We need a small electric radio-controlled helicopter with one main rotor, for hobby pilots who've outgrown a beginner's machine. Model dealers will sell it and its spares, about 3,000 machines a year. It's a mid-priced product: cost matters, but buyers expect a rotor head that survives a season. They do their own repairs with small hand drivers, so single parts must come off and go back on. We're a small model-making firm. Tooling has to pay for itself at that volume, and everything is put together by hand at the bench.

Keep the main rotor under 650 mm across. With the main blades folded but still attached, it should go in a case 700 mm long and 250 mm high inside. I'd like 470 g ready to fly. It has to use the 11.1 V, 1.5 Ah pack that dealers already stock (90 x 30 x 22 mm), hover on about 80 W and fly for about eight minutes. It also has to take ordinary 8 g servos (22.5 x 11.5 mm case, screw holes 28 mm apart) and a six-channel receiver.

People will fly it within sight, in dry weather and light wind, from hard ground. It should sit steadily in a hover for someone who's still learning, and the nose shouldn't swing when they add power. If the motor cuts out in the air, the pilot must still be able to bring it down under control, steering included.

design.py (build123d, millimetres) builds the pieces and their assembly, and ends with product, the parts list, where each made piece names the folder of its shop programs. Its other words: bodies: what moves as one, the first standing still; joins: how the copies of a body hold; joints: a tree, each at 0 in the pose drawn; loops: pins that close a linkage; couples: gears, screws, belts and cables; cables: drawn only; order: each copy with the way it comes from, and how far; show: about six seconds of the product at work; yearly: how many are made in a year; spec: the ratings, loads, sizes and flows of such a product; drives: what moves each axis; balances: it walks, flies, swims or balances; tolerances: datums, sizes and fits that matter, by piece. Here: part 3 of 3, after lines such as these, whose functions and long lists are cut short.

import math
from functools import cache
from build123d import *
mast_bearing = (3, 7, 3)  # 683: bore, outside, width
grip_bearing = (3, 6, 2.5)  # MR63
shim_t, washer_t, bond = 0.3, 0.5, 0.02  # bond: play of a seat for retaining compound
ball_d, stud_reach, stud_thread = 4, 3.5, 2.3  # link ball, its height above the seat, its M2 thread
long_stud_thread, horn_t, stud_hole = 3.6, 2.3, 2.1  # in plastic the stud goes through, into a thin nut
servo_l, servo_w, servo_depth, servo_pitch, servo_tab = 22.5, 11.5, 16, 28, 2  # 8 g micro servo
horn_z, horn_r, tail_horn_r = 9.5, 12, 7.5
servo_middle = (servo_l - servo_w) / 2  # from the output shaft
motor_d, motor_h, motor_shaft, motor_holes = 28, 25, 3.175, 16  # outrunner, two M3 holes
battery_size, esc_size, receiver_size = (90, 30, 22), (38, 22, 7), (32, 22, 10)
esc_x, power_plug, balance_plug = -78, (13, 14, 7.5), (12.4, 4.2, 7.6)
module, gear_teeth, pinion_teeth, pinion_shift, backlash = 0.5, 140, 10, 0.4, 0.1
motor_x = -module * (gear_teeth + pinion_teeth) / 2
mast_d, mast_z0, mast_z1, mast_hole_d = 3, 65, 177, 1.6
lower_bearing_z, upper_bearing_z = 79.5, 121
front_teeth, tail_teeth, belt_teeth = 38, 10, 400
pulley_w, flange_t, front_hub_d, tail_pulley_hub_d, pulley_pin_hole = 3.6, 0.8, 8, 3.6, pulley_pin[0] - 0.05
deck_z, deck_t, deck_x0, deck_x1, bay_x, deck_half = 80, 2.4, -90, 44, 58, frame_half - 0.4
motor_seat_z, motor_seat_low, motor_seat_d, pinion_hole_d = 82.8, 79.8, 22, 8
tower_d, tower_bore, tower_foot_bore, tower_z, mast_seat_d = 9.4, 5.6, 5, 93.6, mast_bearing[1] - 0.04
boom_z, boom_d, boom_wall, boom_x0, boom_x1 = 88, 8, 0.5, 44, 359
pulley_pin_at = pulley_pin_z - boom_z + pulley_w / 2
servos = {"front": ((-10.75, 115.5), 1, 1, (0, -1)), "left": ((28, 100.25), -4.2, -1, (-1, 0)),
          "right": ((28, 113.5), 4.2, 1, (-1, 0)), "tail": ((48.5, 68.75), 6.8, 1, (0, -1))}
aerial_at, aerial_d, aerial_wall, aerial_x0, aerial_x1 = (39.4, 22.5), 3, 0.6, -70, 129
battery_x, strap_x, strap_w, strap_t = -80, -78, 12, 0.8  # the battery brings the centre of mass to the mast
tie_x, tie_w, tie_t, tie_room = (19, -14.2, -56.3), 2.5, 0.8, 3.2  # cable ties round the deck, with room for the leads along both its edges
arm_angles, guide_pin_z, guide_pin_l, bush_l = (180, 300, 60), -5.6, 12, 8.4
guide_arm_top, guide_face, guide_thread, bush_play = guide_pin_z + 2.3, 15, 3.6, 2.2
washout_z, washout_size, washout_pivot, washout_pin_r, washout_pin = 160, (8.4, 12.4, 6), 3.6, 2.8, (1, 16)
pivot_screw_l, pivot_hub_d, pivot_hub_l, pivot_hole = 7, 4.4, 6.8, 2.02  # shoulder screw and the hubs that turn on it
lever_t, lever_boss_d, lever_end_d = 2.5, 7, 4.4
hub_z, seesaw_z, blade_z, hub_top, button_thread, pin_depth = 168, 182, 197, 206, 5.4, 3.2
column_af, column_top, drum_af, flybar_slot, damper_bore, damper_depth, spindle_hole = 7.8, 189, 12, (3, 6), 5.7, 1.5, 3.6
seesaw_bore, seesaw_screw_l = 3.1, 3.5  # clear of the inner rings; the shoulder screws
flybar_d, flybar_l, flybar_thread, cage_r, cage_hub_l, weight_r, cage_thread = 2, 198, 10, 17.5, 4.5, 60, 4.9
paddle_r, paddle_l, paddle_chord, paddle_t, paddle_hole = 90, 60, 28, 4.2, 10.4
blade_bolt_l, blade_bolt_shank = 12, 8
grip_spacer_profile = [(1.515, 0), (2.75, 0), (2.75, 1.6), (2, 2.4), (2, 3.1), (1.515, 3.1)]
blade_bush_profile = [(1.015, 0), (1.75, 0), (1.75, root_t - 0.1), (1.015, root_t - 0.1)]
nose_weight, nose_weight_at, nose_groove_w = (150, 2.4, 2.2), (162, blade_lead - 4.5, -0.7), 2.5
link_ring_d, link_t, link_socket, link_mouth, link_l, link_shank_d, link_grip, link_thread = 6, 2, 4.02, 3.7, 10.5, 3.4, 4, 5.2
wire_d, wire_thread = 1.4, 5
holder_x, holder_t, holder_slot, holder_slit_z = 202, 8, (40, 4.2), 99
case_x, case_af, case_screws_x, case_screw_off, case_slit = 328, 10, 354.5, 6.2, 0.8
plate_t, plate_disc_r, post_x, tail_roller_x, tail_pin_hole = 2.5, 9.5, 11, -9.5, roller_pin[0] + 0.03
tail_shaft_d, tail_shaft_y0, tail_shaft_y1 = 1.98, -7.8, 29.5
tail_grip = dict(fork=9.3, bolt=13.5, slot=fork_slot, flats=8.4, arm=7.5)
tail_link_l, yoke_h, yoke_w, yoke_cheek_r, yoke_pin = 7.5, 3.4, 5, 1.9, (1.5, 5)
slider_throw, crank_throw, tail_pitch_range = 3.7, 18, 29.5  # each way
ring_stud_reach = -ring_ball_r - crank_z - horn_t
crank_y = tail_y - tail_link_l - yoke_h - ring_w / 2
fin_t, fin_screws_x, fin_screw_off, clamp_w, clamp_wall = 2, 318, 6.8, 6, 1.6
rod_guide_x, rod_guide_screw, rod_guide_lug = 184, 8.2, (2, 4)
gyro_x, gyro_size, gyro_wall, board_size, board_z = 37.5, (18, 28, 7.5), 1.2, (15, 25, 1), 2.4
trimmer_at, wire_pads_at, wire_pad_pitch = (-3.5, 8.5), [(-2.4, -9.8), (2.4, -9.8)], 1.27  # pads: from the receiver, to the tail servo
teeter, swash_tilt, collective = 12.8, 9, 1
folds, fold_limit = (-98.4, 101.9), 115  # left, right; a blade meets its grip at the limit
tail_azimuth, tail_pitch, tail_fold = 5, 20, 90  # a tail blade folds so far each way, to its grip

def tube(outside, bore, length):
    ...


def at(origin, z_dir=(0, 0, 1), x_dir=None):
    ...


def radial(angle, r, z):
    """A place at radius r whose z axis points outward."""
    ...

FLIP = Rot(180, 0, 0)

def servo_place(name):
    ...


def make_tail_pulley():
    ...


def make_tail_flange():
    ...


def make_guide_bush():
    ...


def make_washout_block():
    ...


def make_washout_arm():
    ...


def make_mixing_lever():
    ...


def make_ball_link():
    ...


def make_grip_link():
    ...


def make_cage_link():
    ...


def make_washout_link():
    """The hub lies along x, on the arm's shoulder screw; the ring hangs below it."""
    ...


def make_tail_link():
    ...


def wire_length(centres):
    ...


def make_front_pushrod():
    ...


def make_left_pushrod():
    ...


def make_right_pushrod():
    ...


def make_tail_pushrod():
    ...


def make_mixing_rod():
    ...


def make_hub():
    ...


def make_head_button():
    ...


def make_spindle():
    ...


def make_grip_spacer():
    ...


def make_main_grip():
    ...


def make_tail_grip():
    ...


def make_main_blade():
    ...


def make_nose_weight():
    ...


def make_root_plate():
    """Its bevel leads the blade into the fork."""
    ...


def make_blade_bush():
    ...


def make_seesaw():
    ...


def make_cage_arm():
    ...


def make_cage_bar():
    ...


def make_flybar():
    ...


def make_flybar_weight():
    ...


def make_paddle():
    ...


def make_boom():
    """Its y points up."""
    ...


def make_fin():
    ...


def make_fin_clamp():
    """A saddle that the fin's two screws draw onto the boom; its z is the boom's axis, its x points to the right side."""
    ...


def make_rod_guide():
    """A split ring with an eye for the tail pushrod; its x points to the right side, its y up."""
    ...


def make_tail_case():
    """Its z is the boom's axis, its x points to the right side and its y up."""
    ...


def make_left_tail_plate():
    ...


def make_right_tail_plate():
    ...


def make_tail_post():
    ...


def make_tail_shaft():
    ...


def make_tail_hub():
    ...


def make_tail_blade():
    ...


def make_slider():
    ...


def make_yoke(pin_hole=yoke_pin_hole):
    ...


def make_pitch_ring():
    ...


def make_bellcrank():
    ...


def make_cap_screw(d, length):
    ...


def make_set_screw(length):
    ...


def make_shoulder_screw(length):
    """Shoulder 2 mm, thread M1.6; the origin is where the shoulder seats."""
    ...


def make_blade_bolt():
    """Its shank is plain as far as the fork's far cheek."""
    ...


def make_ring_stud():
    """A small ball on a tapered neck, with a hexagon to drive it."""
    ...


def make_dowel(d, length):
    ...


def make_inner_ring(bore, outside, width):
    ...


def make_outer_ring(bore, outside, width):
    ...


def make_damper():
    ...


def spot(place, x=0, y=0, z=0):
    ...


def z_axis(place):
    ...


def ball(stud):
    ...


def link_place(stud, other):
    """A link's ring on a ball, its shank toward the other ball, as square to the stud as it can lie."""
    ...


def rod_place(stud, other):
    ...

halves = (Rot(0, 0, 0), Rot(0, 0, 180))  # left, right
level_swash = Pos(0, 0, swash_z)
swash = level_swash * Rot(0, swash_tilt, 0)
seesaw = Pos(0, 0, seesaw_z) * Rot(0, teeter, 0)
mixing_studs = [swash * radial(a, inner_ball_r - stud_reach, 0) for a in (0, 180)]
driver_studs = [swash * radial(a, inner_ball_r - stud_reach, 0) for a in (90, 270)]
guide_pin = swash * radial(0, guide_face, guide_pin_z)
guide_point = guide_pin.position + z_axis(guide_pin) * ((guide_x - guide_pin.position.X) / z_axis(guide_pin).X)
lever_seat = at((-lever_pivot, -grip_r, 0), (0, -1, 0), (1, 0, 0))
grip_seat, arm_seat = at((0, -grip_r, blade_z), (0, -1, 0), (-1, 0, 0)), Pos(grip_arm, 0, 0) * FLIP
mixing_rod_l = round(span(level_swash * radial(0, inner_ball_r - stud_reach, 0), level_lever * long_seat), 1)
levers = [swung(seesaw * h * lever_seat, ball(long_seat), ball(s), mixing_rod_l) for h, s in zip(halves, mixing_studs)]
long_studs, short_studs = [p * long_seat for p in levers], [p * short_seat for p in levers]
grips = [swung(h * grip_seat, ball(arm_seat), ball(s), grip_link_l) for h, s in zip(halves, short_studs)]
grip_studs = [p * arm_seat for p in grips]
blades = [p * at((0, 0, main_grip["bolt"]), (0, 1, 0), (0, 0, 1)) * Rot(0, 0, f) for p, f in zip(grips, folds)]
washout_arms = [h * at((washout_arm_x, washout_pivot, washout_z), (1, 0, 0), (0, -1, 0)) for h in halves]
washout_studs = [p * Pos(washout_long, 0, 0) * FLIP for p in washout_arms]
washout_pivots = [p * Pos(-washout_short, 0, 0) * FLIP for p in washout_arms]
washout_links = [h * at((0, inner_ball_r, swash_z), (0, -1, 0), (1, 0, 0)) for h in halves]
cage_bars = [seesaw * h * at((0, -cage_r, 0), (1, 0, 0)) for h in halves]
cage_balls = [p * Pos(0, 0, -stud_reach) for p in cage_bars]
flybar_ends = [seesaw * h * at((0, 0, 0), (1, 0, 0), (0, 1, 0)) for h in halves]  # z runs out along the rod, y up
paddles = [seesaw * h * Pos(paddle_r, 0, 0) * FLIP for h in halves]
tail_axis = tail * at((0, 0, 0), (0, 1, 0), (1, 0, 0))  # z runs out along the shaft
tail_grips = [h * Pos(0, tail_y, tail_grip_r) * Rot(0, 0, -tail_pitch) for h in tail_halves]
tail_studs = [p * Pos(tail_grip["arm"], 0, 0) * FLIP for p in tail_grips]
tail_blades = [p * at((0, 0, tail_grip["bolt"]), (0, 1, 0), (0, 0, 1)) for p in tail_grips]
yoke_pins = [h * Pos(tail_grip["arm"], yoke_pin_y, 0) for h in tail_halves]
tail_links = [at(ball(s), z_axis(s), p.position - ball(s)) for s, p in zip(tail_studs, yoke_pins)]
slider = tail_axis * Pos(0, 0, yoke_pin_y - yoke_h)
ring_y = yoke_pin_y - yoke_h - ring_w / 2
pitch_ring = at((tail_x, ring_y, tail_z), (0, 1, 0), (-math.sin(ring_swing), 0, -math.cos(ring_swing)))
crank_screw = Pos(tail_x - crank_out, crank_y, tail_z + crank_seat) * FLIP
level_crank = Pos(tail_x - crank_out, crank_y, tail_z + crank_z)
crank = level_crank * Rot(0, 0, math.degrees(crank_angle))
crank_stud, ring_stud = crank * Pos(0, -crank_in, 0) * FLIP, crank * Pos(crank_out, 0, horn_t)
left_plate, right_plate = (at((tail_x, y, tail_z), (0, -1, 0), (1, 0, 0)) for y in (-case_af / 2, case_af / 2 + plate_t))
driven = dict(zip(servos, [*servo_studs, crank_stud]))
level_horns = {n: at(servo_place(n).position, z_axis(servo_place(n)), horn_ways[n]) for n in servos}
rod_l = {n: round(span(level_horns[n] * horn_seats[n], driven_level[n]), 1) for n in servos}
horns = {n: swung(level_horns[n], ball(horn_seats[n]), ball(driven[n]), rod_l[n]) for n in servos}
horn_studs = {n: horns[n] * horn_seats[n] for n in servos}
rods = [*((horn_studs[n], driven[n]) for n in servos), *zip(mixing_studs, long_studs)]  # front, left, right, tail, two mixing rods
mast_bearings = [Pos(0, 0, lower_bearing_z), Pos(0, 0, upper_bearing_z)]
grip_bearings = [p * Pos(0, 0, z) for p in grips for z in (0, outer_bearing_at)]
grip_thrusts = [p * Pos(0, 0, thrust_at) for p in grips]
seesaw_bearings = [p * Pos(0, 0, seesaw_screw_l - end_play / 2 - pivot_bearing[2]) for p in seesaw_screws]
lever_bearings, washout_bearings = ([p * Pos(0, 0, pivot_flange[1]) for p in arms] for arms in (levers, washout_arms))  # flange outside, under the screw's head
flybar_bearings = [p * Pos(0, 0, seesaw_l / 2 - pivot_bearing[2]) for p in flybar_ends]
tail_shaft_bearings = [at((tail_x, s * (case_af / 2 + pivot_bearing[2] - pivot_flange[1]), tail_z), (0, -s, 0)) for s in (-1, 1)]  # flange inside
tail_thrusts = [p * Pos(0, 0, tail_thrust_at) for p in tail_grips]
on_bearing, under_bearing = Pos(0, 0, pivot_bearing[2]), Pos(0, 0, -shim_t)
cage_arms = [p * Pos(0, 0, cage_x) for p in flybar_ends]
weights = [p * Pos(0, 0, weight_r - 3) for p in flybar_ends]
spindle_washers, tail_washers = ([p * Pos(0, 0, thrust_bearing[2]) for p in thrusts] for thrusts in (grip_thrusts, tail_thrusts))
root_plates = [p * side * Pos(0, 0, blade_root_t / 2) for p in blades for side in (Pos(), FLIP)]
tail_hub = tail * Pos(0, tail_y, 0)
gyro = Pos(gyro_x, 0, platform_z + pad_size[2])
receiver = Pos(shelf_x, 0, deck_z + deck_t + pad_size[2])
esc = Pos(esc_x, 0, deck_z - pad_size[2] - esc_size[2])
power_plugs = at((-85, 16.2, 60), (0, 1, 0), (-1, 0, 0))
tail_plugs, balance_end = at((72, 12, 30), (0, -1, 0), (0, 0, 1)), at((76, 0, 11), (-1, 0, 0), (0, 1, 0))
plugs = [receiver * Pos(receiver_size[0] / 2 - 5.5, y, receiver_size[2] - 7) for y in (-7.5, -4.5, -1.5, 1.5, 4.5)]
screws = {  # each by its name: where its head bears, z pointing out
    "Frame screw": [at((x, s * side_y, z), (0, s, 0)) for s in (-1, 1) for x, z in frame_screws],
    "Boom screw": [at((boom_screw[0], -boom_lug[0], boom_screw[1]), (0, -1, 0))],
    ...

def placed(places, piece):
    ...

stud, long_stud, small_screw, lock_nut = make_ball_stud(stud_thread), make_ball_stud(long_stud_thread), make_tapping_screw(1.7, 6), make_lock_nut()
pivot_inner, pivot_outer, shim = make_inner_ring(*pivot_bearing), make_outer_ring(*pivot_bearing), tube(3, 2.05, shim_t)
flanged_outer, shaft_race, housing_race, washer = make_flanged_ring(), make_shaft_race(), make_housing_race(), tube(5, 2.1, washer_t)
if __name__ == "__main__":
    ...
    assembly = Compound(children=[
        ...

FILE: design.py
        guide_pin * Pos(0, 0, bush_play) * make_guide_bush(),  # Guide bush-1
        # Washout
        Pos(0, 0, washout_z) * make_washout_block(),  # Washout block-1
        *placed(washout_arms, make_washout_arm()),  # Washout arm
        *placed(washout_bearings, pivot_inner),  # Washout bearing inner
        *placed(washout_bearings, flanged_outer),  # Washout bearing outer
        *placed(screws["Washout screw"], make_cap_screw(2, 6)),  # Washout screw
        *placed(screws["Washout stud"], stud),  # Washout stud
        *placed(screws["Washout pivot"], make_shoulder_screw(pivot_screw_l)),  # Washout pivot
        *placed(washout_links, make_washout_link()),  # Washout link
        *placed([Pos(s * washout_pin_r, 0, hub_z + 3 - washout_pin[1]) for s in (1, -1)], make_dowel(*washout_pin)),  # Washout pin
        # Hub, grips and blades
        make_hub(),  # Hub-1
        *placed(screws["Hub bolt"], make_cap_screw(1.6, 8)),  # Hub bolt
        Pos(0, 0, hub_top) * make_head_button(),  # Head button-1
        *placed(screws["Button screw"], make_cap_screw(2, 5)),  # Button screw
        radial(90, 0, blade_z) * make_spindle(),  # Feathering shaft-1
        *placed([radial(a, drum_af / 2 - 0.7, blade_z) for a in (270, 90)], make_damper()),  # Damper
        *placed([p * Pos(0, 0, -grip_spacer_profile[-1][1]) for p in grips], make_grip_spacer()),  # Grip spacer
        *placed(grips, make_main_grip()),  # Main grip
        *placed(grip_bearings, make_inner_ring(*grip_bearing)),  # Grip bearing inner
        *placed(grip_bearings, make_outer_ring(*grip_bearing)),  # Grip bearing outer
        *placed([p * under_bearing for p in grip_thrusts], tube(6, 4.5, shim_t)),  # Thrust shim
        *placed(grip_thrusts, shaft_race),  # Grip thrust bearing inner
        *placed(grip_thrusts, housing_race),  # Grip thrust bearing outer
        *placed(spindle_washers, washer),  # Spindle washer
        *placed(screws["Spindle screw"], make_cap_screw(2, 5)),  # Spindle screw
        *placed(screws["Grip stud"], stud),  # Grip stud
        *placed(blades, make_main_blade()),  # Main blade
        *placed([p * Pos(nose_weight_at) * Pos(0, 0, nose_weight[2] / 2) for p in blades], make_nose_weight()),  # Nose weight
        *placed(root_plates, make_root_plate()),  # Root plate
        *placed([p * Pos(0, 0, -blade_bush_profile[-1][1] / 2) for p in blades], make_blade_bush()),  # Blade bush
        *placed(screws["Blade bolt"], make_blade_bolt()),  # Blade bolt
        *placed(screws["Blade nut"], lock_nut),  # Blade nut
        # Seesaw, levers and flybar
        seesaw * make_seesaw(),  # Seesaw-1
        *placed(seesaw_bearings, pivot_inner),  # Seesaw bearing inner
        *placed(seesaw_bearings, flanged_outer),  # Seesaw bearing outer
        *placed(screws["Seesaw screw"], make_shoulder_screw(seesaw_screw_l)),  # Seesaw screw
        *placed(levers, make_mixing_lever()),  # Mixing lever
        *placed(lever_bearings, pivot_inner),  # Lever bearing inner
        *placed(lever_bearings, flanged_outer),  # Lever bearing outer
        *placed(screws["Lever screw"], make_cap_screw(2, 6)),  # Lever screw
        *placed(screws["Long lever stud"], stud),  # Long lever stud
        *placed(screws["Short lever stud"], stud),  # Short lever stud
        flybar_ends[0] * make_flybar(),  # Flybar-1
        *placed(flybar_bearings, pivot_inner),  # Flybar bearing inner
        *placed(flybar_bearings, pivot_outer),  # Flybar bearing outer
        *placed([p * on_bearing for p in flybar_bearings], shim),  # Flybar shim
        *placed(cage_arms, make_cage_arm()),  # Cage arm
        *placed(cage_bars, make_cage_bar()),  # Cage bar
        *placed(screws["Cage screw"], make_cap_screw(2, 6)),  # Cage screw
        *placed(screws["Cage set screw"], make_set_screw(2.5)),  # Cage set screw
        *placed(weights, make_flybar_weight()),  # Flybar weight
        *placed(screws["Weight set screw"], make_set_screw(2)),  # Weight set screw
        *placed(paddles, make_paddle()),  # Paddle
        # Pushrods and links
        rod_place(*rods[0]) * make_front_pushrod(),  # Front pushrod-1
        rod_place(*rods[1]) * make_left_pushrod(),  # Left pushrod-1
        rod_place(*rods[2]) * make_right_pushrod(),  # Right pushrod-1
        rod_place(*rods[3]) * make_tail_pushrod(),  # Tail pushrod-1
        *placed([rod_place(*rod) for rod in rods[4:]], make_mixing_rod()),  # Mixing rod
        *placed([link_place(*ends) for rod in rods for ends in (rod, rod[::-1])], make_ball_link()),  # Ball link
        *placed(map(link_place, short_studs, grip_studs), make_grip_link()),  # Grip link
        *placed(map(link_place, washout_studs, cage_balls), make_cage_link()),  # Cage link
        # Boom and tail case
        at((boom_x0, 0, boom_z), (1, 0, 0), (0, 1, 0)) * make_boom(),  # Boom-1
        at((rod_guide_x, 0, boom_z), (1, 0, 0), (0, 1, 0)) * make_rod_guide(),  # Rod guide-1
        *placed(screws["Rod guide screw"], small_screw),  # Rod guide screw
        Pos(0, -boom_d / 2 - fin_t / 2, 0) * make_fin(),  # Fin-1
        at((fin_screws_x, 0, boom_z), (1, 0, 0), (0, 1, 0)) * make_fin_clamp(),  # Fin clamp-1
        *placed(screws["Fin screw"], small_screw),  # Fin screw
        at((case_x, 0, boom_z), (1, 0, 0), (0, 1, 0)) * make_tail_case(),  # Tail case-1
        left_plate * make_left_tail_plate(),  # Left tail plate-1
        right_plate * make_right_tail_plate(),  # Right tail plate-1
        right_plate * Pos(post_x, 0, plate_t) * make_tail_post(),  # Tail post-1
        *placed(screws["Tail case screw"], make_cap_screw(2, 16)),  # Tail case screw
        # Tail rotor
        tail_axis * Pos(0, 0, tail_shaft_y0) * make_tail_shaft(),  # Tail shaft-1
        *placed(tail_shaft_bearings, pivot_inner),  # Tail shaft bearing inner
        *placed(tail_shaft_bearings, flanged_outer),  # Tail shaft bearing outer
        tail_axis * Pos(0, 0, -pulley_w / 2) * make_tail_pulley(),  # Tail pulley-1
        tail_axis * Pos(0, 0, pulley_w / 2) * make_tail_flange(),  # Tail flange-1
        tail_hub * make_tail_hub(),  # Tail hub-1
        *placed(screws["Tail set screw"], make_set_screw(2.5)),  # Tail set screw
        *placed(tail_grips, make_tail_grip()),  # Tail grip
        *placed(tail_grips, make_inner_ring(*grip_bearing)),  # Tail grip bearing inner
        *placed(tail_grips, make_outer_ring(*grip_bearing)),  # Tail grip bearing outer
        *placed(tail_thrusts, shaft_race),  # Tail thrust bearing inner
        *placed(tail_thrusts, housing_race),  # Tail thrust bearing outer
        *placed(tail_washers, washer),  # Tail grip washer
        *placed(screws["Tail grip screw"], make_cap_screw(2, 5)),  # Tail grip screw
        *placed(screws["Tail grip stud"], stud),  # Tail grip stud
        *placed(tail_blades, make_tail_blade()),  # Tail blade
        *placed(screws["Tail blade bolt"], make_blade_bolt()),  # Tail blade bolt
        *placed(screws["Tail blade nut"], lock_nut),  # Tail blade nut
        # Tail pitch control
        slider * make_slider(),  # Slider-1
        slider * make_yoke(),  # Yoke-1
        *placed([p * Pos(0, 0, -yoke_pin[1] / 2) for p in yoke_pins], make_dowel(*yoke_pin)),  # Yoke pin
        *placed(tail_links, make_tail_link()),  # Tail link
        slider * Pos(0, 0, -grip_bearing[2]) * make_inner_ring(*grip_bearing),  # Slider bearing inner-1
        slider * Pos(0, 0, -grip_bearing[2]) * make_outer_ring(*grip_bearing),  # Slider bearing outer-1
        pitch_ring * make_pitch_ring(),  # Pitch ring-1
        ring_stud * make_ring_stud(),  # Ring stud-1
        crank * make_bellcrank(),  # Bellcrank-1
        crank_stud * long_stud,  # Bellcrank stud-1
        crank_screw * make_shoulder_screw(pivot_screw_l),  # Bellcrank pivot-1
    ])


# ======== The product ========
def c(name, *numbers):
    """The names of these copies of a piece."""
    return [f"{name}-{n}" for n in numbers or (1,)]


def both(*names):
    return [copy for name in names for copy in c(name, 1, 2)]


def one(*names):
    return [f"{name}-1" for name in names]


def of(side, *names):
    return [f"{name}-{side}" for name in names]


def thread(male, d, start, end):
    return {"male": male, "d": d, "pitch": {1.6: 0.35, 2: 0.4, 3: 0.5}[d], "from": list(start), "to": list(end)}


def tapped(d, *runs):
    return {"threads": [thread(False, d, *run) for run in runs]}


def made(name, material, finish, **more):
    return {name: {"folder": name.lower().replace(" ", "_"), "material": material, "finish": finish, **more}}


def bought(what, *names, **more):
    return {name: {"bought": what, **more} for name in names}


def bearings(what, grams, *names):
    return {f"{name} {ring}": {"bought": what, "material": "bearing steel 100Cr6", "finish": "steel", "grams": round(grams * share, 2)}
            for name in names for ring, share in (("inner", 0.27), ("outer", 0.73))}


def rod_threads(centres):
    end = wire_length(centres) / 2
    return {"threads": [thread(True, 1.6, (0, 0, s * end), (0, 0, s * (end - wire_thread))) for s in (1, -1)]}


def hinge(name, on, place, **more):
    return {"name": name, "type": "hinge", "on": on, "moves": name, "at": place.position, "axis": z_axis(place), **more}


def slide(name, on, place, travel, **more):
    return {"name": name, "type": "slide", "on": on, "moves": name, "at": place.position, "axis": z_axis(place), "range": travel, **more}


def ball_joint(name, on, stud):
    return {"name": name, "type": "ball", "on": on, "moves": name, "at": ball(stud), "axis": z_axis(stud)}


def ball_loop(link, body, stud):
    return {"between": [link, body], "type": "ball", "at": ball(stud), "axis": z_axis(stud)}


def turn_of(level, posed):
    """How far a part stands from its level place, about its own z."""
    x = spot(level.inverse() * posed, x=1)
    return math.degrees(math.atan2(x.Y, x.X))


def about(level, posed, half):
    return [round(s * half - turn_of(level, posed), 1) for s in (-1, 1)]


def put(copies, way=None, travel=0):
    copies = [copies] if isinstance(copies, str) else copies
    return {"put": copies, "from": Vector(z_axis(way) if isinstance(way, Location) else way), "travel": travel} if travel else {"put": copies}


def put_by(copy, *moves):
    """In several straight moves, listed from its place outward."""
    return {"put": [copy], "path": list(moves)}


def drive_in(name, *numbers, travel=12):
    """A step for each of these screws, along its own axis."""
    return [put(f"{name}-{n}", screws[name][n - 1], travel) for n in numbers or range(1, len(screws[name]) + 1)]


def press_bearing(name, number, way):
    return put([f"{name} inner-{number}", f"{name} outer-{number}"], way, 5)


def group(name, steps, way, travel):
    return [{"group": name, "steps": steps}, put(f"@{name}", way, travel)]


def rod_steps(k, wire, way):
    """Both links are screwed on the wire, and the pushrod is snapped onto its two balls."""
    along = z_axis(rod_place(*rods[k]))
    return group(f"pushrod {k + 1}", [put(wire), put(f"Ball link-{2 * k + 1}", -along, 6), put(f"Ball link-{2 * k + 2}", along, 6)], way, 3)


ALLOY, NYLON, FILLED, ACETAL, BRASS, STEEL, STAINLESS = "aluminium 6061-T6", "PA6", "PA6-GF30", "acetal (POM)", "brass C360", "steel C45", "stainless steel 304"
SHAFT_STEEL = "alloy steel 42CrMo4"  # cut soft, then hardened and ground
BLUE, BLACK, WHITE = "#1478b8 anodised aluminium", "black plastic", "white plastic"
X, Y, Z = Vector(1, 0, 0), Vector(0, 1, 0), Vector(0, 0, 1)
SIDES, ENDS = ((1, "left"), (2, "right")), ((1, "upper"), (2, "lower"))
wires = [*one("Front pushrod", "Left pushrod", "Right pushrod", "Tail pushrod"), *both("Mixing rod")]
rod_names = [*(f"{n} pushrod" for n in servos), "left mixing rod", "right mixing rod"]
LONG_STUDS = ["Horn stud", "Bellcrank stud"]
STUDS = [name for name in screws if name.endswith("stud") and name not in (*LONG_STUDS, "Ring stud")]
spread = {"left blade": -folds[0], "right blade": -folds[1]}
level_sticks = {f"{n} servo": -round(turn_of(level_horns[n], horns[n]), 1) for n in servos}
holder_way, holder_travel = X.rotate(Axis.Y, 13), 45  # off the blades' tips

pieces = {
    **made("Main frame", FILLED, BLACK), **made("Side frame", FILLED, BLACK), **made("Frame spacer", FILLED, BLACK),
    **made("Battery tray", FILLED, BLACK), **made("Strut", NYLON, BLACK), **made("Skid", ALLOY, "aluminium"),
    **made("Aerial tube", "PP", "#f2601c plastic"), **made("Swashplate guide", FILLED, BLACK),
    **made("Left canopy", "PETG", "#101014 plastic", flexible=True), **made("Right canopy", "PETG", "#101014 plastic", flexible=True),
    **made("Canopy rod", STAINLESS, "steel"), **made("Chin rod", STAINLESS, "steel"),
    **made("Blade holder", "foam", "#38383c plastic"), **made("Foam pad", "foam", "dark grey plastic"),
    **made("Gyro case", "ABS", BLACK), **made("Gyro lid", "ABS", BLACK), **made("Gyro board", "FR4", "green plastic"),
    **made("Pinion", BRASS, "brass"), **made("Main gear", ACETAL, "#2f7fd8 plastic"), **made("Clutch sleeve", "bearing steel 100Cr6", "steel"),
    **made("Gear ring", ALLOY, BLUE), **made("Mast", SHAFT_STEEL, "steel"), **made("Collar", ALLOY, BLUE),
    **made("Front pulley", ACETAL, WHITE), **made("Front flange", ACETAL, WHITE), **made("Roller", ACETAL, WHITE),
    **made("Swash inner ring", ALLOY, BLUE), **made("Swash outer ring", ALLOY, BLUE), **made("Guide bush", BRASS, "brass"),
    **made("Washout block", ALLOY, "#1c3c5c anodised aluminium"), **made("Washout arm", ALLOY, BLUE), **made("Washout link", NYLON, BLACK, flexible=True),
    **made("Hub", ALLOY, BLUE), **made("Head button", ALLOY, "aluminium"), **made("Feathering shaft", SHAFT_STEEL, "steel"),
    **made("Grip spacer", BRASS, "brass"), **made("Main grip", ALLOY, BLUE), **made("Main blade", "spruce", "#242226 paint"),
    **made("Blade bush", BRASS, "brass"), **made("Nose weight", BRASS, "#242226 paint"), **made("Root plate", "ABS", BLACK),
    **made("Seesaw", ALLOY, BLUE), **made("Mixing lever", ALLOY, BLUE), **made("Cage arm", ALLOY, BLUE), **made("Cage bar", ALLOY, "aluminium"),
    **made("Flybar", STEEL, "blackened steel",
           threads=[thread(True, 2, (0, 0, s * flybar_l / 2), (0, 0, s * (flybar_l / 2 - flybar_thread))) for s in (1, -1)]),
    **made("Flybar weight", STEEL, "blackened steel"), **made("Paddle", FILLED, "#302824 plastic", **tapped(2, ((0, 0, 0), (paddle_hole, 0, 0)))),
    **{k: v for n in servos for k, v in made(f"{n.title()} pushrod", STAINLESS, "steel", **rod_threads(rod_l[n])).items()},
    **made("Mixing rod", STAINLESS, "steel", **rod_threads(mixing_rod_l)),

    **made("Ball link", NYLON, BLACK, flexible=True, **tapped(1.6, ((link_l, 0, 0), (link_l - link_thread, 0, 0)))),
    **made("Grip link", NYLON, BLACK, flexible=True), **made("Cage link", NYLON, BLACK, flexible=True), **made("Tail link", NYLON, BLACK, flexible=True),
    **made("Boom", "aluminium 6063-T6", "#1690b4 anodised aluminium"), **made("Rod guide", NYLON, BLACK), **made("Fin", NYLON, BLACK),
    **made("Fin clamp", NYLON, BLACK), **made("Tail case", ALLOY, BLUE), **made("Left tail plate", ALLOY, BLUE), **made("Right tail plate", ALLOY, BLUE),
    **made("Tail post", ALLOY, BLUE), **made("Tail shaft", SHAFT_STEEL, "steel"), **made("Tail pulley", ACETAL, BLACK),
    **made("Tail flange", ACETAL, BLACK), **made("Tail hub", "stainless steel 303", "steel"), **made("Tail grip", ALLOY, BLUE),
    **made("Tail blade", NYLON, "#303238 plastic"), **made("Slider", "brass C260", "brass", set=True), **made("Yoke", NYLON, BLACK),
    **made("Pitch ring", ALLOY, BLUE), **made("Bellcrank", FILLED, BLACK),
    **bought("TAPPING 2.2x9.5", "Frame screw", "Boom screw", "Boom pin screw"),
    **bought("TAPPING 1.7x6", "Servo screw", "Guide screw", "Fin screw", "Rod guide screw"), **bought("ISO7380 M3x6", "Motor screw"),
    **bought("ISO4762 M1.6x10", "Gear bolt"), **bought("ISO4762 M1.6x8", "Hub bolt"),
    **bought("ISO4762 M2x5", "Button screw", "Spindle screw", "Tail grip screw"),
    **bought("ISO4762 M2x6", "Lever screw", "Washout screw", "Cage screw"),
    **bought("ISO4762 M2x16", "Tail case screw"),
    **bought(f"socket cap bolt M2 x {blade_bolt_l}, plain shank {blade_bolt_shank}, class 12.9", "Blade bolt", "Tail blade bolt", material=SHAFT_STEEL,
             finish="blackened steel", threads=[thread(True, 2, (0, 0, -blade_bolt_shank), (0, 0, -blade_bolt_l))]),
    **bought("ISO10511 M2", "Blade nut", "Tail blade nut"), **bought("ISO4035 M2", "Stud nut"),
    **bought("ISO4026 M2x2.5", "Collar set screw", "Cage set screw", "Tail set screw", "Pinion set screw"),
    **bought("ISO4026 M2x2", "Weight set screw"), **bought("ISO4026 M2x4", "Skid set screw"),
    **bought("ISO2338 2x14", "Roller pin"), **bought("ISO2338 1x16", "Washout pin"), **bought("ORING 3x1.5", "Damper"),
    **bought("ISO2338 1x8", "Pulley pin"), **bought("ISO2338 1.5x5", "Yoke pin"),
    **bought("shim washer 2 x 3 x 0.3", "Flybar shim", material=BRASS, finish="brass"),
    **bought("shim washer 4.5 x 6 x 0.3", "Thrust shim", material=STAINLESS, finish="steel"),
    **bought("washer 2 x 5 x 0.5", "Spindle washer", "Tail grip washer", material=STAINLESS, finish="steel"),
    **bought("ball stud 4 mm, M2, hex socket 1.3", *STUDS, material=STAINLESS, finish="steel", threads=[thread(True, 2, (0, 0, 0), (0, 0, -stud_thread))]),
    **bought("ball stud 4 mm, long M2, hex socket 1.3", *LONG_STUDS, material=STAINLESS, finish="steel",
             threads=[thread(True, 2, (0, 0, 0), (0, 0, -long_stud_thread))]),
    **bought("ball stud 2 mm, long M2, hexagon 3.2", "Ring stud", material=STAINLESS, finish="steel",
             threads=[thread(True, 2, (0, 0, 0), (0, 0, -long_stud_thread))]),
    **bought("shoulder screw 2 x 3.5, M1.6", "Seesaw screw", material=STAINLESS, finish="steel", threads=[thread(True, 1.6, (0, 0, 0), (0, 0, -lever_t))]),
    **bought("shoulder screw 2 x 7, M1.6", "Washout pivot", "Bellcrank pivot", material=STAINLESS, finish="steel",
             threads=[thread(True, 1.6, (0, 0, 0), (0, 0, -lever_t))]),
    **bought("shoulder screw 2 x 12, M1.6", "Guide pin", material=STAINLESS, finish="steel", threads=[thread(True, 1.6, (0, 0, 0), (0, 0, -lever_t))]),
    **bought("BEARING 683", "Mast bearing inner", "Mast bearing outer"),
    **bearings("ball bearing MR63ZZ 3x6x2.5", 0.27, "Grip bearing", "Slider bearing", "Tail grip bearing"),
    **bearings("ball bearing 6701ZZ 12x18x4", 3.1, "Swash bearing"), **bearings("ball bearing MR52ZZ 2x5x2.5", 0.2, "Flybar bearing"),
    **bearings("flanged ball bearing MF52ZZ 2x5x2.5", 0.25, "Seesaw bearing", "Lever bearing", "Washout bearing", "Tail shaft bearing"),
    **bearings("thrust ball bearing F3-6M 3x6x2.8", 0.3, "Grip thrust bearing", "Tail thrust bearing"),
    **bought("spherical plain bearing 3x10x5", "Swash ball", "Swash race", material=STAINLESS, finish="steel"),
    **bought("roller clutch HF0608-KF-R 6x10x8, knurled outside", "Roller clutch", material="bearing steel 100Cr6", finish="steel", grams=2),
    **bought(f"toothed belt MXL, 2.032 mm pitch, {belt_teeth} teeth, 2.5 wide", "Belt", material="rubber CR", finish="black rubber", grams=2),
    **bought("rubber grommet for a 4.8 hole", "Grommet", material="rubber", finish="black rubber"),
    **bought("glass cloth tape 8 wide, self-adhesive", "Keel tape", "Crown tape", material="fabric", finish="black fabric", grams=0.2),
    **bought("hook and loop strap 12 wide", "Battery strap", material="fabric", finish="black fabric", grams=1),
    **bought("cable tie 2.5 x 100", "Cable tie", material=NYLON, finish=BLACK, flexible=True),
    **bought("lithium polymer battery 3S 11.1 V 1.5 Ah 20C, with balance lead", "Battery", finish="#b4c83c plastic", grams=118),
    **bought("brushless speed controller 25 A 11.1 V, with 5 V 3 A regulator and low-voltage cut-out", "Speed controller", finish="yellow plastic", grams=22),
    **bought("radio receiver, 6 channels, 5 V, with wire aerial", "Receiver", finish=BLACK, grams=11),
    **bought("servo socket, 3 pins, 2.54 mm pitch, keyed", "Servo socket", finish=BLACK, grams=0.6),
    **bought("T plug, 2 poles, 40 A, male", "Controller plug", finish="red plastic", grams=1.6),
    **bought("T socket, 2 poles, 40 A, female", "Battery socket", finish="red plastic", grams=1.6),
    **bought("balance plug, 4 pins, 2.5 mm pitch, keyed", "Balance plug", finish="red plastic", grams=0.3),
    **bought("servo plug, 3 pins, 2.54 mm pitch, keyed", "Servo plug", finish=BLACK, grams=0.4),
    **bought("brushless outrunner motor 28 mm, 3800 rpm/V, 11.1 V 200 W", "Motor stator", finish="dark grey paint", grams=28,
             **tapped(3, *[((0, s * motor_holes / 2, 0), (0, s * motor_holes / 2, 4.5)) for s in (1, -1)])),
    **bought("brushless outrunner motor 28 mm, 3800 rpm/V, 11.1 V 200 W", "Motor rotor", finish="steel", grams=22),
    **bought("micro servo 8 g, 5 V, 0.13 N m, with potentiometer", "Servo case", finish="#1c2440 plastic", grams=7.6),
    **bought("micro servo 8 g, 5 V, 0.13 N m, with potentiometer", "Servo horn", finish=WHITE, grams=0.4),
}

bodies = {
    "frame": ["Main frame-1"],
    "motor": one("Motor rotor", "Pinion", "Pinion set screw"),
    "rotor": one("Mast", "Main gear", "Roller clutch", "Clutch sleeve", "Gear ring", "Gear bolt", "Collar", "Collar set screw", "Front pulley", "Front flange",
                 "Pulley pin", "Hub", "Hub bolt", "Head button", "Button screw", "Feathering shaft") + c("Grip bearing inner", 1, 2, 3, 4)
    + both("Mast bearing inner", "Washout pin", "Damper", "Grip spacer", "Spindle washer", "Spindle screw", "Grip thrust bearing inner",
           "Seesaw bearing inner", "Seesaw screw"),
    "swash lift": ["Swash ball-1"],
    "swashplate": one("Swash race", "Swash inner ring", "Swash bearing inner") + both("Mixing stud", "Driver stud"),
    "outer ring": one("Swash outer ring", "Swash bearing outer", "Guide pin") + c("Swash stud", 1, 2, 3),
    "guide bush": ["Guide bush-1"],
    "washout": ["Washout block-1"] + both("Washout bearing inner", "Washout screw"),
    "seesaw": ["Seesaw-1"] + both("Seesaw bearing outer", "Flybar bearing outer", "Lever bearing inner", "Lever screw"),
    "flybar": ["Flybar-1"] + c("Cage screw", 1, 2, 3, 4)
    + both("Flybar bearing inner", "Flybar shim", "Cage arm", "Cage bar", "Cage set screw", "Flybar weight", "Weight set screw", "Paddle"),
    "tail rotor": one("Tail shaft", "Tail pulley", "Tail flange", "Tail hub", "Tail set screw")
    + both("Tail shaft bearing inner", "Tail grip bearing inner", "Tail thrust bearing inner", "Tail grip washer", "Tail grip screw"),
    "slider": one("Slider", "Yoke", "Slider bearing inner") + both("Yoke pin"),
    "pitch ring": one("Pitch ring", "Slider bearing outer"),
    "bellcrank": one("Bellcrank", "Bellcrank stud", "Ring stud") + c("Stud nut", 5, 6),
    "holder": ["Blade holder-1"],
    **{f"{name} servo": of(k, "Servo horn", "Horn stud", "Stud nut") for k, name in enumerate(servos, 1)},
    **{name: [wire, *c("Ball link", 2 * k + 1, 2 * k + 2)] for k, (name, wire) in enumerate(zip(rod_names, wires))},
}
joints = [
    slide("holder", "frame", at((holder_x, 0, boom_z), holder_way), [0, holder_travel], loose=True),
    hinge("rotor", "frame", mast_bearings[1] * FLIP, after=spread),
    hinge("motor", "frame", Pos(motor_x, 0, motor_seat_z + 10) * FLIP),
    hinge("tail rotor", "frame", tail_axis),
    *(hinge(f"{n} servo", "frame", horns[n] * Pos(0, 0, horn_z - 2), range=about(level_horns[n], horns[n], 40),
            after=spread | {s: a for s, a in level_sticks.items() if s != f"{n} servo"}) for n in servos),
    slide("swash lift", "rotor", level_swash, [-4.4, 4.4], after=spread),
    {"name": "swashplate", "type": "ball", "on": "swash lift", "moves": "swashplate", "at": swash.position, "axis": z_axis(swash), "after": spread},
    hinge("outer ring", "swashplate", swash * Pos(0, 0, -5.5)),
    slide("guide bush", "outer ring", at(guide_point, z_axis(guide_pin)), [-bush_play, guide_pin_l - bush_l - bush_play], after=spread),
    slide("washout", "rotor", Pos(0, 0, washout_z), [-3.3, 3.3], after=spread),
    hinge("seesaw", "rotor", at((0, 0, seesaw_z), Y), range=[-15 - teeter, 15 - teeter], holds_by="load", after=spread),
    hinge("flybar", "seesaw", flybar_ends[0], range=[-23, 23], after=spread),
    slide("slider", "tail rotor", slider, [round(crank_y + s * slider_throw - ring_y, 1) for s in (-1, 1)]),  # oiled
    hinge("pitch ring", "slider", pitch_ring),
    hinge("bellcrank", "frame", crank * Pos(0, 0, pivot_hub_l / 2), range=about(level_crank, crank, crank_throw)),
    *(ball_joint(f"{n} pushrod", f"{n} servo", horn_studs[n]) for n in servos),
]
loops = [
    *(ball_loop(f"{n} pushrod", "bellcrank" if n == "tail" else "outer ring", driven[n]) for n in servos),
    {"between": ["frame", "guide bush"], "type": "slot", "at": guide_point, "axis": X, "along": Z},
    {"between": ["bellcrank", "pitch ring"], "type": "slot", "at": spot(ring_stud, z=ring_stud_reach), "axis": X, "along": Z},  # ball in the ring's socket
]
for k, side in SIDES:
    i = k - 1
    bodies |= {
        f"{side} washout arm": of(k, "Washout arm", "Washout bearing outer", "Washout stud", "Washout pivot"),
        f"{side} washout link": of(k, "Washout link"), f"{side} cage link": of(k, "Cage link"), f"{side} grip link": of(k, "Grip link"),
        f"{side} lever": of(k, "Mixing lever", "Lever bearing outer", "Long lever stud", "Short lever stud"),
        f"{side} grip": of(k, "Main grip", "Grip stud", "Thrust shim", "Grip thrust bearing outer", "Blade bolt", "Blade nut")
        + c("Grip bearing outer", 2 * k - 1, 2 * k),
        f"{side} blade": of(k, "Main blade", "Blade bush", "Nose weight") + c("Root plate", 2 * k - 1, 2 * k),
    }
    joints += [
        hinge(f"{side} washout arm", "washout", washout_arms[i] * Pos(0, 0, lever_t / 2), range=[-27, 27], after=spread),
        hinge(f"{side} washout link", f"{side} washout arm", washout_pivots[i] * Pos(0, 0, pivot_screw_l / 2), range=[-27, 27], after=spread),
        ball_joint(f"{side} cage link", f"{side} washout arm", washout_studs[i]),
        hinge(f"{side} lever", "seesaw", levers[i] * Pos(0, 0, lever_t / 2), range=about(seesaw * halves[i] * lever_seat, levers[i], 25), after=spread),
        ball_joint(f"{side} mixing rod", "swashplate", mixing_studs[i]),
        ball_joint(f"{side} grip link", f"{side} lever", short_studs[i]),
        hinge(f"{side} grip", "rotor", grips[i] * Pos(0, 0, 8), range=about(halves[i] * grip_seat, grips[i], 20), after=spread),
        hinge(f"{side} blade", f"{side} grip", blades[i], range=sorted([0, math.copysign(fold_limit, -folds[i]) - folds[i]]),
              holds_by=[f"Main grip-{k}", f"Root plate-{2 * k}"]),
    ]
    loops += [
        ball_loop(f"{side} washout link", "swashplate", driver_studs[i]), ball_loop(f"{side} cage link", "flybar", cage_balls[i]),
        ball_loop(f"{side} mixing rod", f"{side} lever", long_studs[i]), ball_loop(f"{side} grip link", f"{side} grip", grip_studs[i]),
    ]
for k, end in ENDS:
    bodies |= {f"{end} tail grip": of(k, "Tail grip", "Tail grip bearing outer", "Tail thrust bearing outer", "Tail grip stud", "Tail blade bolt",
                                      "Tail blade nut"),
               f"{end} tail blade": of(k, "Tail blade"), f"{end} tail link": of(k, "Tail link")}
    joints += [hinge(f"{end} tail grip", "tail rotor", tail_grips[k - 1] * Pos(0, 0, 1), range=[tail_pitch + s * tail_pitch_range for s in (-1, 1)]),
               hinge(f"{end} tail blade", f"{end} tail grip", tail_blades[k - 1], range=[-tail_fold, tail_fold], holds_by=of(k, "Tail grip", "Tail blade")),
               hinge(f"{end} tail link", "slider", yoke_pins[k - 1], range=[-6, 6])]
    loops += [ball_loop(f"{end} tail link", f"{end} tail grip", tail_studs[k - 1])]

joins = [
    *([a, b, "press"] for a, b in [
        *(("Aerial tube-1", s) for s in both("Strut")), *((b, "Main frame-1") for b in both("Mast bearing outer")),
        one("Pulley pin", "Front pulley"), one("Roller clutch", "Main gear"),
        *((p, "Yoke-1") for p in both("Yoke pin")), *((g, "Canopy rod-1") for g in both("Grommet"))]),
    *([a, b, "press"] for a, b in [  # the plugs hold by their spring contacts, and pull off by hand
        *((p, "Receiver-1") for p in c("Servo plug", 1, 2, 3, 4, 5)), ("Servo plug-6", "Servo socket-1"), one("Controller plug", "Battery socket")]),
    *([a, b, "glue"] for a, b in [  # bearings and the tail roller's pin, with retaining compound
        one("Swash race", "Swash inner ring"), one("Swash bearing inner", "Swash inner ring"),
        one("Swash bearing outer", "Swash outer ring"),
        one("Slider bearing outer", "Pitch ring"), *((b, "Seesaw-1") for b in both("Seesaw bearing outer", "Flybar bearing outer")),
        *(of(k, f"{b} bearing outer", p) for k in (1, 2) for b, p in (("Washout", "Washout arm"), ("Lever", "Mixing lever"), ("Tail grip", "Tail grip"))),
        *((f"Grip bearing outer-{k}", f"Main grip-{(k + 1) // 2}") for k in (1, 2, 3, 4)),
        ("Tail shaft bearing outer-1", "Left tail plate-1"), ("Tail shaft bearing outer-2", "Right tail plate-1"), ("Roller pin-3", "Right tail plate-1")]),
    *([a, b, "glue"] for a, b in [
        *((p, "Hub-1") for p in both("Washout pin")), *((p, "Main frame-1") for p in ["Canopy rod-1", *both("Roller pin"), *c("Foam pad", 1, 2, 3)]),
        *(of(k, p, "Main blade") for k in (1, 2) for p in ("Blade bush", "Nose weight")),
        *((f"Root plate-{k}", f"Main blade-{(k + 1) // 2}") for k in (1, 2, 3, 4)),
        *(one(t, h) for t in ("Keel tape", "Crown tape") for h in ("Left canopy", "Right canopy")),
        ("Chin rod-1", "Side frame-2"), ("Speed controller-1", "Foam pad-1"), ("Receiver-1", "Foam pad-2"), ("Gyro case-1", "Foam pad-3"),
        one("Gyro board", "Gyro case"), one("Gyro lid", "Gyro case")]),
    *([p, "Flybar-1", "glue"] for p in both("Paddle")),  # screwed on, set level and locked with a drop of glue
    [*one("Left canopy", "Right canopy"), "glue"],  # solvent-welded, over the tapes
    *([a, "Boom-1", "clamp"] for a in one("Main frame", "Tail case", "Fin clamp", "Rod guide")),
    [*one("Roller clutch", "Clutch sleeve"), "clamp"],
    [*one("Tail pulley", "Tail shaft"), "overmould"], [*one("Slider", "Yoke"), "stake"],
    [*one("Front flange", "Front pulley"), "weld"], [*one("Tail flange", "Tail pulley"), "weld"],  # ultrasonic
    ["Grommet-1", "Left canopy-1", "snap"], ["Grommet-2", "Right canopy-1", "snap"],
    [*one("Battery strap", "Battery"), "tie"],  # round the battery, its tray and both side frames' rails
    *([t, "Main frame-1", "tie"] for t in c("Cable tie", 1, 2, 3)),
]

tail_rod_way = z_axis(rod_place(*rods[3]))

# Every screw and stud in a metal thread goes in with thread lock, and the pushrods are tight in their nylon links; neither is a join
# The mast under swashplate and washout, and the tail shaft under the slider, get a drop of light oil
# The three belt rollers go onto their pins with silicone and PTFE grease in their bores
order = [
    # Main frame with its bearings and servos
    put("Main frame-1"), press_bearing("Mast bearing", 1, -Z), press_bearing("Mast bearing", 2, Z),
    put("Swashplate guide-1", Z, 10), *drive_in("Guide screw"),
    *(step for k, n in enumerate(servos, 1) for step in (
        put(f"Servo case-{k}", servo_place(n), 22), *drive_in("Servo screw", 2 * k - 1, 2 * k, travel=6.5))),
    # Boom, with the tail case open on its left
    *group("tail", [
        put("Boom-1"), put("Rod guide-1", X, 180), *drive_in("Rod guide screw"), put("Fin clamp-1", Y, 10), put("Fin-1", -Y, 5), *drive_in("Fin screw"),
        put("Tail case-1", X, 33),
        *group("right plate", [put("Right tail plate-1"), press_bearing("Tail shaft bearing", 2, -Y), put("Roller pin-3", -Y, 5)], Y, 20),
        *group("tail shaft", [put("Tail shaft-1"), put("Tail pulley-1", -Y, 14), put("Tail flange-1", Y, 29)], -Y, 37)], X, 40),
    *drive_in("Boom pin screw"), *drive_in("Boom screw"),
    # The endless belt is drawn through the boom, given its quarter twist and laid over both pulleys, before mast and left plate shut it in
    *group("front pulley", [put("Front pulley-1"), put("Front flange-1", Z, 7)], -Y, 30),
    {"put": ["Belt-1"], "in_place": "threaded"},
    put("Roller-1", -Y, 12), put("Roller-2", Y, 12), put(both("Roller pin"), -Z, 16),
    *group("gear", [put("Main gear-1"), put("Roller clutch-1", Z, 10), put("Clutch sleeve-1", Z, 15), put("Gear ring-1", -Z, 6)], -Z, 12),
    put("Mast-1", Z, 62), put("Pulley pin-1", -Y, 10), *drive_in("Gear bolt"), put("Collar-1", Z, 55), *drive_in("Collar set screw", travel=4),
    # The tail case is drawn back along the boom until the belt is taut, and its screws then clamp it there
    put("Roller-3", -Y, 14), put("Tail post-1", -Y, 5),
    *group("left plate", [put("Left tail plate-1"), press_bearing("Tail shaft bearing", 1, Y)], -Y, 6), *drive_in("Tail case screw", travel=18),
    # The pinion goes onto the shaft from below, and its set screw is driven from the front
    # The motor is slid against the gear over a 0.1 mm paper strip, which sets the backlash, and screwed tight
    put(one("Motor stator", "Motor rotor"), Z, 18), put("Pinion-1", -Z, 12), *drive_in("Pinion set screw", travel=4), *drive_in("Motor screw", travel=8),
    # Each cross member goes into its recess in the left side frame and is screwed to it; the right one then goes over their ends
    put("Side frame-1", -Y, 10), *drive_in("Frame screw", 1, 2, 3),
    {"group": "landing gear", "steps": [put(both("Strut")), put(both("Skid"), -X, 105), *drive_in("Skid set screw", travel=5),
                                        put("Aerial tube-1", X, 120)]},
    put_by("@landing gear", Y * 0.8, Z * -10), *drive_in("Frame screw", 4, 5),
    put("Battery tray-1", Y, 40), *drive_in("Frame screw", 6, 7), put("Frame spacer-1", Y, 26), *drive_in("Frame screw", 8),
    put("Side frame-2", Y, 30), *drive_in("Frame screw", *range(9, 17)),
    *(step for k, n in enumerate(servos, 1) for step in group(f"{n} horn", [
        put(f"Servo horn-{k}"), *drive_in("Horn stud", k, travel=5), *drive_in("Stud nut", k, travel=3)], servo_place(n), 8)),
    # Tail pitch control: the pushrod's wire goes through its eyes from behind and is screwed into the front link;
    # the bellcrank's ball is screwed home through the rear link, and snaps into it
    *group("slider", [
        put("Pitch ring-1"), press_bearing("Slider bearing", 1, Y), put("Slider-1", -Y, 8), put("Yoke-1", Y, 5),
        *(step for k in (1, 2) for step in (put(f"Tail link-{k}", Y, 5), put(f"Yoke pin-{k}", yoke_pins[k - 1], 6)))], Y, 24),
    *group("bellcrank", [put("Bellcrank-1"), *drive_in("Ring stud"), *drive_in("Stud nut", 6, travel=3)], -Z, 10), *drive_in("Bellcrank pivot"),
    put("Ball link-7", Y, 4), put("Tail pushrod-1", tail_rod_way, 310), put("Ball link-8", tail_rod_way, 6),
    *drive_in("Bellcrank stud"), *drive_in("Stud nut", 5, travel=3),
    # Tail rotor
    put("Tail hub-1", Y, 10), *drive_in("Tail set screw", travel=4), *(step for k, place in enumerate(tail_grips, 1) for step in (
        *group(f"tail grip {k}", [put(f"Tail grip-{k}"), press_bearing("Tail grip bearing", k, -z_axis(place)), *drive_in("Tail grip stud", k)], place, 8),
        put(of(k, "Tail thrust bearing inner", "Tail thrust bearing outer"), place, 15), put(f"Tail grip washer-{k}", place, 12),
        *drive_in("Tail grip screw", k, travel=18), put(f"Tail blade-{k}", place, 10), *drive_in("Tail blade bolt", k, travel=14),
        *drive_in("Tail blade nut", k, travel=4))),
    # Swashplate and washout
    *group("swashplate", [
        put("Swash inner ring-1"), put(one("Swash ball", "Swash race"), swash, 8), *drive_in("Mixing stud"), *drive_in("Driver stud"),
        *group("outer ring", [put("Swash outer ring-1"), put(one("Swash bearing inner", "Swash bearing outer"), swash, 12), *drive_in("Swash stud")],
               -z_axis(swash), 12)], Z, 45),
    *group("guide pin", [put("Guide pin-1"), put("Guide bush-1", -z_axis(guide_pin), 14)], guide_pin, 14),  # through the guide's slot
    *group("washout", [put("Washout block-1"), *(step for k in (1, 2) for step in (
        *group(f"washout arm {k}", [put(f"Washout arm-{k}"), press_bearing("Washout bearing", k, washout_arms[k - 1]), *drive_in("Washout stud", k),
                                    put(f"Washout link-{k}", washout_pivots[k - 1], 3), *drive_in("Washout pivot", k)], washout_arms[k - 1], 12),
        *drive_in("Washout screw", k)))], Z, 40),
    # Head
    *group("head", [
        put("Hub-1"), put(both("Washout pin"), -Z, 5),
        *group("seesaw", [put("Seesaw-1"), *(press_bearing("Flybar bearing", k, flybar_ends[k - 1]) for k in (1, 2))], -Z, 35),
        *(step for k in (1, 2) for step in (
            press_bearing("Seesaw bearing", k, seesaw_bearings[k - 1]), *drive_in("Seesaw screw", k),
            *group(f"lever {k}", [put(f"Mixing lever-{k}"), press_bearing("Lever bearing", k, levers[k - 1]), *drive_in("Long lever stud", k),
                                  *drive_in("Short lever stud", k)], levers[k - 1], 8), *drive_in("Lever screw", k))),
        put("Flybar-1", flybar_ends[0], 130),
        *(step for k in (1, 2) for step in (put(f"Flybar shim-{k}", flybar_ends[k - 1], 90), put(f"Cage arm-{k}", flybar_ends[k - 1], 90))),
        *(step for k in (1, 2) for step in group(f"cage bar {k}", [put(f"Cage bar-{k}"), put(f"Cage link-{k}", cage_bars[k - 1], 22)],
                                                 z_axis(levers[k - 1]), 8)),
        *drive_in("Cage screw"), *drive_in("Cage set screw", travel=4),
        *(step for k in (1, 2) for step in (put(f"Flybar weight-{k}", flybar_ends[k - 1], 50), put(f"Paddle-{k}", flybar_ends[k - 1], 16))),
        *drive_in("Weight set screw", travel=4), put("Feathering shaft-1", -Y, 35),
        *(step for k in (1, 2) for step in (
            put(f"Damper-{k}", grips[k - 1], 22), put(f"Grip spacer-{k}", grips[k - 1], 22),
            *group(f"grip {k}", [put(f"Main grip-{k}"), press_bearing("Grip bearing", 2 * k - 1, -z_axis(grips[k - 1])),
                                 put(of(2 * k, "Grip bearing inner", "Grip bearing outer"), grips[k - 1], 24), *drive_in("Grip stud", k)], grips[k - 1], 22),
            put(f"Thrust shim-{k}", grips[k - 1], 22), put(of(k, "Grip thrust bearing inner", "Grip thrust bearing outer"), grips[k - 1], 22),
            put(f"Spindle washer-{k}", grips[k - 1], 20), *drive_in("Spindle screw", k, travel=24), put(f"Grip link-{k}", -z_axis(grips[k - 1]), 2.5))),
        put("Head button-1", Z, 3), *drive_in("Button screw")], Z, 45),
    *drive_in("Hub bolt"),
    *(step for k, way in ((0, -X), (1, -Y), (2, Y), (4, X), (5, -X)) for step in rod_steps(k, wires[k], way)),
    # Electrics, battery and canopy
    put("Foam pad-1", -Z, 3), put(c("Foam pad", 2, 3), Z, 3), put("Speed controller-1", -X, 25), put("Receiver-1", Z, 5),
    put(c("Servo plug", 1, 2, 3, 4, 5), Z, 10),
    *group("gyro", [put("Gyro case-1"), put("Gyro board-1", Z, 8), put("Gyro lid-1", Z, 3)], X, 20),
    *group("tail servo plugs", [put("Servo socket-1"), put("Servo plug-6", tail_plugs, 8)], X, 20),
    put("Battery-1", -Y, 40), {"put": ["Battery strap-1", *c("Cable tie", 1, 2, 3)], "in_place": "tied"}, put("Balance plug-1", X, 20),
    *group("power plugs", [put("Battery socket-1"), put("Controller plug-1", -X, 8)], Y, 20), put(one("Canopy rod", "Chin rod"), -Y, 50),
    *group("canopy", [put("Right canopy-1"), put(one("Keel tape", "Crown tape"), -Y, 8), put("Left canopy-1", -Y, 8), put("Grommet-1", -Y, 5),
                      put("Grommet-2", Y, 5)], -X, 160),
    # Blades and their holder
    *(step for k, place in enumerate(blades, 1) for step in (
        *group(f"blade {k}", [put(f"Main blade-{k}"), put(f"Nose weight-{k}", place, 5), put(f"Blade bush-{k}", place, 7),
                              *(put(f"Root plate-{n}", root_plates[n - 1], 3) for n in (2 * k - 1, 2 * k))], spot(place, x=1) - place.position, 16),
        *drive_in("Blade bolt", k, travel=14), *drive_in("Blade nut", k, travel=4))),
    put("Blade holder-1", holder_way, holder_travel),
]


def lead(d, colours, *points, pads=None, flat=()):
    """Wires side by side through these points of the frame, running smoothly from each to the next; at the last point they lie in a row along x.
    pads: the row of holes in the gyro's board that they start from. flat: the points at which they lie in a row along y."""
    points = [Vector(p) for p in points]
    runs = [(b - a).normalized() for a, b in zip(points, points[1:])]
    ways = [(a + b).normalized() for a, b in zip(runs[:1] + runs, runs + runs[-1:])]
    sides = [X + Z * 0.1]
    for way in reversed(ways):
        sides.insert(0, (sides[0] - way * sides[0].dot(way)).normalized())
    if pads:
        sides[:2] = X, X
    for k in flat:
        sides[k] = Y
    colours, cable = colours.split(), []
    for k, colour in enumerate(colours):
        row = k - (len(colours) - 1) / 2
        start = [["frame", spot(gyro, pads[0] + row * wire_pad_pitch, pads[1], board_z + board_size[2]), Z]] if pads else []
        cable.append({"d": d, "finish": f"{colour} rubber",
                      "through": start + [["frame", p + side * d * row, way] for p, way, side in zip(points, ways, sides)]})
    return cable


def into_plug(k):
    return [spot(plugs[k], z=z) for z in (15.5, 14)]


def from_servo(name, end):
    """The lead leaves the foot of the case, at its shaft end (-1) or its far end (1)."""
    return [spot(servo_place(name), servo_middle + end * (servo_l / 2 + out), 0, 2 - servo_depth) for out in (0, 2)]


def along_deck(side, layer, ties):
    """Before and after each of these cable ties, on the deck's left (-1) or right (1) edge, where the leads nest in layers -1, 0 and 1."""
    y, z = side * (deck_half + tie_room / 2 + (0.25 if layer else -0.25)), deck_z + deck_t / 2 + 0.75 * layer
    return [(x + off, y, z) for x in ties for off in (tie_w, 0, -tie_w)]


def into_motor(angle):
    return [spot(Pos(motor_x, 0, motor_seat_z + 2.7) * radial(angle, motor_d / 2 + out, 0)) for out in (1.5, 0)]


def from_power_plug(end, pole):
    return [spot(power_plugs, end * (power_plug[0] + out), pole * 3.2, power_plug[2] / 2) for out in (0, 1)]


battery_end, esc_nose, esc_tail, esc_z = battery_x + battery_size[0] / 2, esc_x - esc_size[0] / 2, esc_x + esc_size[0] / 2, spot(esc, z=esc_size[2] / 2).Z
gyro_port = spot(gyro, 0, gyro_wall - gyro_size[1] / 2, gyro_size[2] - 0.45)
POLES, SERVO_WIRES = ((1, "red"), (-1, "black")), "brown red orange"

# Rails: 11.1 V, 18 A peak (7 A in a hover) from the battery, through the T plug, to the speed controller; pulling the plug isolates it.
#        5 V, 3 A from the controller's regulator, through its throttle lead, to the receiver, and from there to four servos (0.6 A each) and the gyro.
# Motor: three phase leads from the 25 A speed controller, which stops it on throttle hold, loss of signal or low voltage.
# Front, left and right servo: driver and potentiometer in the case; a three-wire lead each to the receiver.
#        The leads are tied along the deck, under the motor's bell; those on the left come down ahead of the front servo, away from the pulley.
# Gyro: three-wire lead from the receiver's rudder channel. Tail servo: three-wire lead from the gyro. There are no brakes and no stop button.
cables = [wire for cable in [
    *(lead(2.6, colour, *from_power_plug(-1, s), (-56, 20, 59 + 3.2 * s), (battery_end - 8, 19, 57 + 3 * s),
           *((battery_end - 4.5, battery_size[1] / 2 + out, 57 + 3 * s) for out in (1, 0))) for s, colour in POLES),
    *(lead(2.6, colour, *from_power_plug(1, s), (-109 + 2 * s, 18.4, 65 + 2 * s), (-112 + 2 * s, 11 + s, 72 + s), (esc_nose - 7, 3 + 3 * s, esc_z),
           (esc_nose - 1, 2 + 3 * s, esc_z), (esc_nose, 2 + 3 * s, esc_z)) for s, colour in POLES),
    *(lead(2.4, colour, (esc_tail - 3 - 3 * k, esc_size[1] / 2, esc_z), (esc_tail - 3 - 3 * k, 13, esc_z), (-60 - 2.4 * k, 20 + k, 79 + 1.6 * k),
           (-54 + 2 * k, 18 + 2.6 * k, 85 + 1.2 * k), *into_motor(138 - 11 * k)) for k, colour in enumerate(("black", "red", "blue"))),
    lead(0.9, SERVO_WIRES, (esc_nose + 8, esc_size[1] / 2, esc_z), (esc_nose + 8, 13, esc_z), (-87, 18, 82), (-80, 15.5, 94), (-70, 8, 104), *into_plug(4)),
    lead(0.9, SERVO_WIRES, *from_servo("front", -1), (-15.5, -13, 127.5), (-20.5, -13, 121), (-20, -13, 100), (-14, -15.5, 91),
         (-9.5, -15.5, 85.5), *along_deck(-1, 1, tie_x[1:]), (-62, -14, 86.5), (-60.5, -14, 102), (-62, -7, 109), *into_plug(2), flat=range(2, 13)),
    lead(0.9, SERVO_WIRES, *from_servo("left", 1), (6, 13, 98), (11, 15, 94.5), (21, 14, 89.5), (25, 13, 85), *along_deck(1, 0, tie_x),
         (-63, 13.5, 86), (-63.5, 13.5, 101), (-63.5, 6.5, 107.5), *into_plug(3), flat=range(4, 15)),
    lead(0.9, SERVO_WIRES, *from_servo("right", 1), (2, -11.5, 117), (-5, -11, 123), (-15.5, -11, 123.5), (-18.5, -12, 118), (-17.5, -12, 99),
         (-11, -16, 91), (-7.5, -16, 85), *along_deck(-1, 0, tie_x[1:]), (-64.5, -14.5, 86), (-64.5, -15.5, 101), (-64, -9.5, 108.5), *into_plug(1),
         flat=range(5, 15)),
    lead(0.9, SERVO_WIRES, gyro_port - X * 2, gyro_port - X * 2 - Y * 2, (36, -18.5, 124), (38, -19, 104), (39, -17, 89), (29, -13.5, 81),
         *along_deck(-1, -1, tie_x), (-67.5, -15, 85), (-68, -15, 101), (-65.5, -11, 106.5), *into_plug(0), pads=wire_pads_at[0], flat=range(4, 15)),
    lead(0.9, SERVO_WIRES, gyro_port + X * 2, gyro_port + X * 2 - Y * 2, (42, -18, 124), (53, -14, 110), (64, -9, 99), (67, -8, 88), (73, -7.5, 88),
         (79, -5, 95), (86, 4, 94), (95, 6, 82), (107, 6, 66), (97, 8, 49), (84, 16, 37), (75, 18, 31),
         spot(tail_plugs, z=-2), tail_plugs.position, pads=wire_pads_at[1]),
    lead(0.9, "black red white", *from_servo("tail", 1), (54, -10, 44), (64, -15, 35), (70, -15, 31), spot(tail_plugs, z=23), spot(tail_plugs, z=21)),
    lead(0.9, "black red red red", (battery_end, 6, 50), (-20, 6, 49), (36, 6, 44.6), (54, 5, 44.2), (74, 0, 44), (89, 0, 32), (90, 0, 19),
         spot(balance_end, z=-5), balance_end.position),  # balance lead, for the charger
    lead(0.8, "orange", spot(receiver, -8, -receiver_size[1] / 2, 5), spot(receiver, -8, -14, 5),  # aerial
         (-76, -22, 80), (-56, -23, 56), (-42, -24, 36), (-56, -30, 24), (-76, -33, 22.5),
         *((x, -aerial_at[0], aerial_at[1]) for x in (aerial_x0 - 5, aerial_x0, aerial_x0 + 5, aerial_x1 - 5, aerial_x1, aerial_x1 + 3)),
         (aerial_x1 + 5, -33, 18), (120, -20, 4), (128, -18, 0.6), (167, -29, 0.6), (212, -12, 14), (239, -10, 47), (275, -9, 78), (300, -8, 77),
         (325, -8, 36), (346, -12, 3), (352, -28, 0.6), (360, -62, 0.6)),
] for wire in cable]


def sticks(collective_stick, pitch, roll, yaw):
    """Servo angles for these stick moves, mixed for a swashplate with three inputs at 120 degrees."""
    turns = (collective_stick + pitch, -collective_stick + pitch / 2 - roll, collective_stick - pitch / 2 - roll, yaw)
    return {servo: level + turn for (servo, level), turn in zip(level_sticks.items(), turns)}


product = {
    "name": "RC helicopter with flybar and belt tail",
    "yearly": 3000,
    "pieces": pieces, "bodies": bodies, "joins": joins, "joints": joints, "loops": loops, "cables": cables, "order": order,
    "couples": [{"follows": "motor", "drive": "rotor", "ratio": -gear_teeth / pinion_teeth, "between": one("Pinion", "Main gear")},
                {"follows": "tail rotor", "drive": "rotor", "between": one("Tail pulley", "Front pulley"), "belt": "Belt-1",
                 "ratio": front_teeth / tail_teeth}],
    "drives": [{"joint": "rotor", "by": one("Motor stator", "Motor rotor"), "rated": 0.4, "peak": 0.55, "speed": 13200},
               *({"joint": f"{n} servo", "by": of(k, "Servo case", "Servo horn"), "rated": 0.06, "peak": 0.13, "speed": 500} for k, n in enumerate(servos, 1))],
    "tolerances": {  # the seats of the pulley's and yoke's pins, the clutch and the mast's bearings are tight over their whole band
        "Front pulley": {"features": [{"at": [0, s * (mast_d + front_hub_d) / 4, pulley_pin_at], "d": pulley_pin_hole, "size": "H9"} for s in (1, -1)]},
        "Yoke": {"features": [{"at": [x * tail_grip["arm"], y * (yoke_w + link_t) / 4, yoke_h], "size": "H9"} for x in (1, -1) for y in (1, -1)]},
        "Main gear": {"features": [{"at": [0, 0, 0], "size": [-0.06, 0.04]}]},
        "Main frame": {"features": [{"at": [0, 0, z + mast_bearing[2] / 2], "d": mast_seat_d, "size": [-0.055, 0.03]} for z in (lower_bearing_z, upper_bearing_z)]}},
    "balances": True,
    "show": [{"move": {"holder": holder_travel}, "seconds": 0.5}, {"move": spread, "seconds": 0.9},
             {"move": {**sticks(0, 0, 0, 0), "seesaw": -teeter}, "seconds": 0.5},
             {"move": {**sticks(14, 0, 0, 30), "rotor": 360}, "seconds": 1, "steady": True},
             {"move": {**sticks(0, 14, 0, -30), "rotor": 900}, "seconds": 1.1, "steady": True},
             {"move": {**sticks(0, 0, 14, 0), "rotor": 1440}, "seconds": 1.1, "steady": True},
             {"move": {**sticks(-14, 0, 0, 0), "rotor": 1800}, "seconds": 1, "steady": True}],
    "spec": {"grams": 470, "volts": 11.1, "watts": 80, "run_hours": 0.13},
}
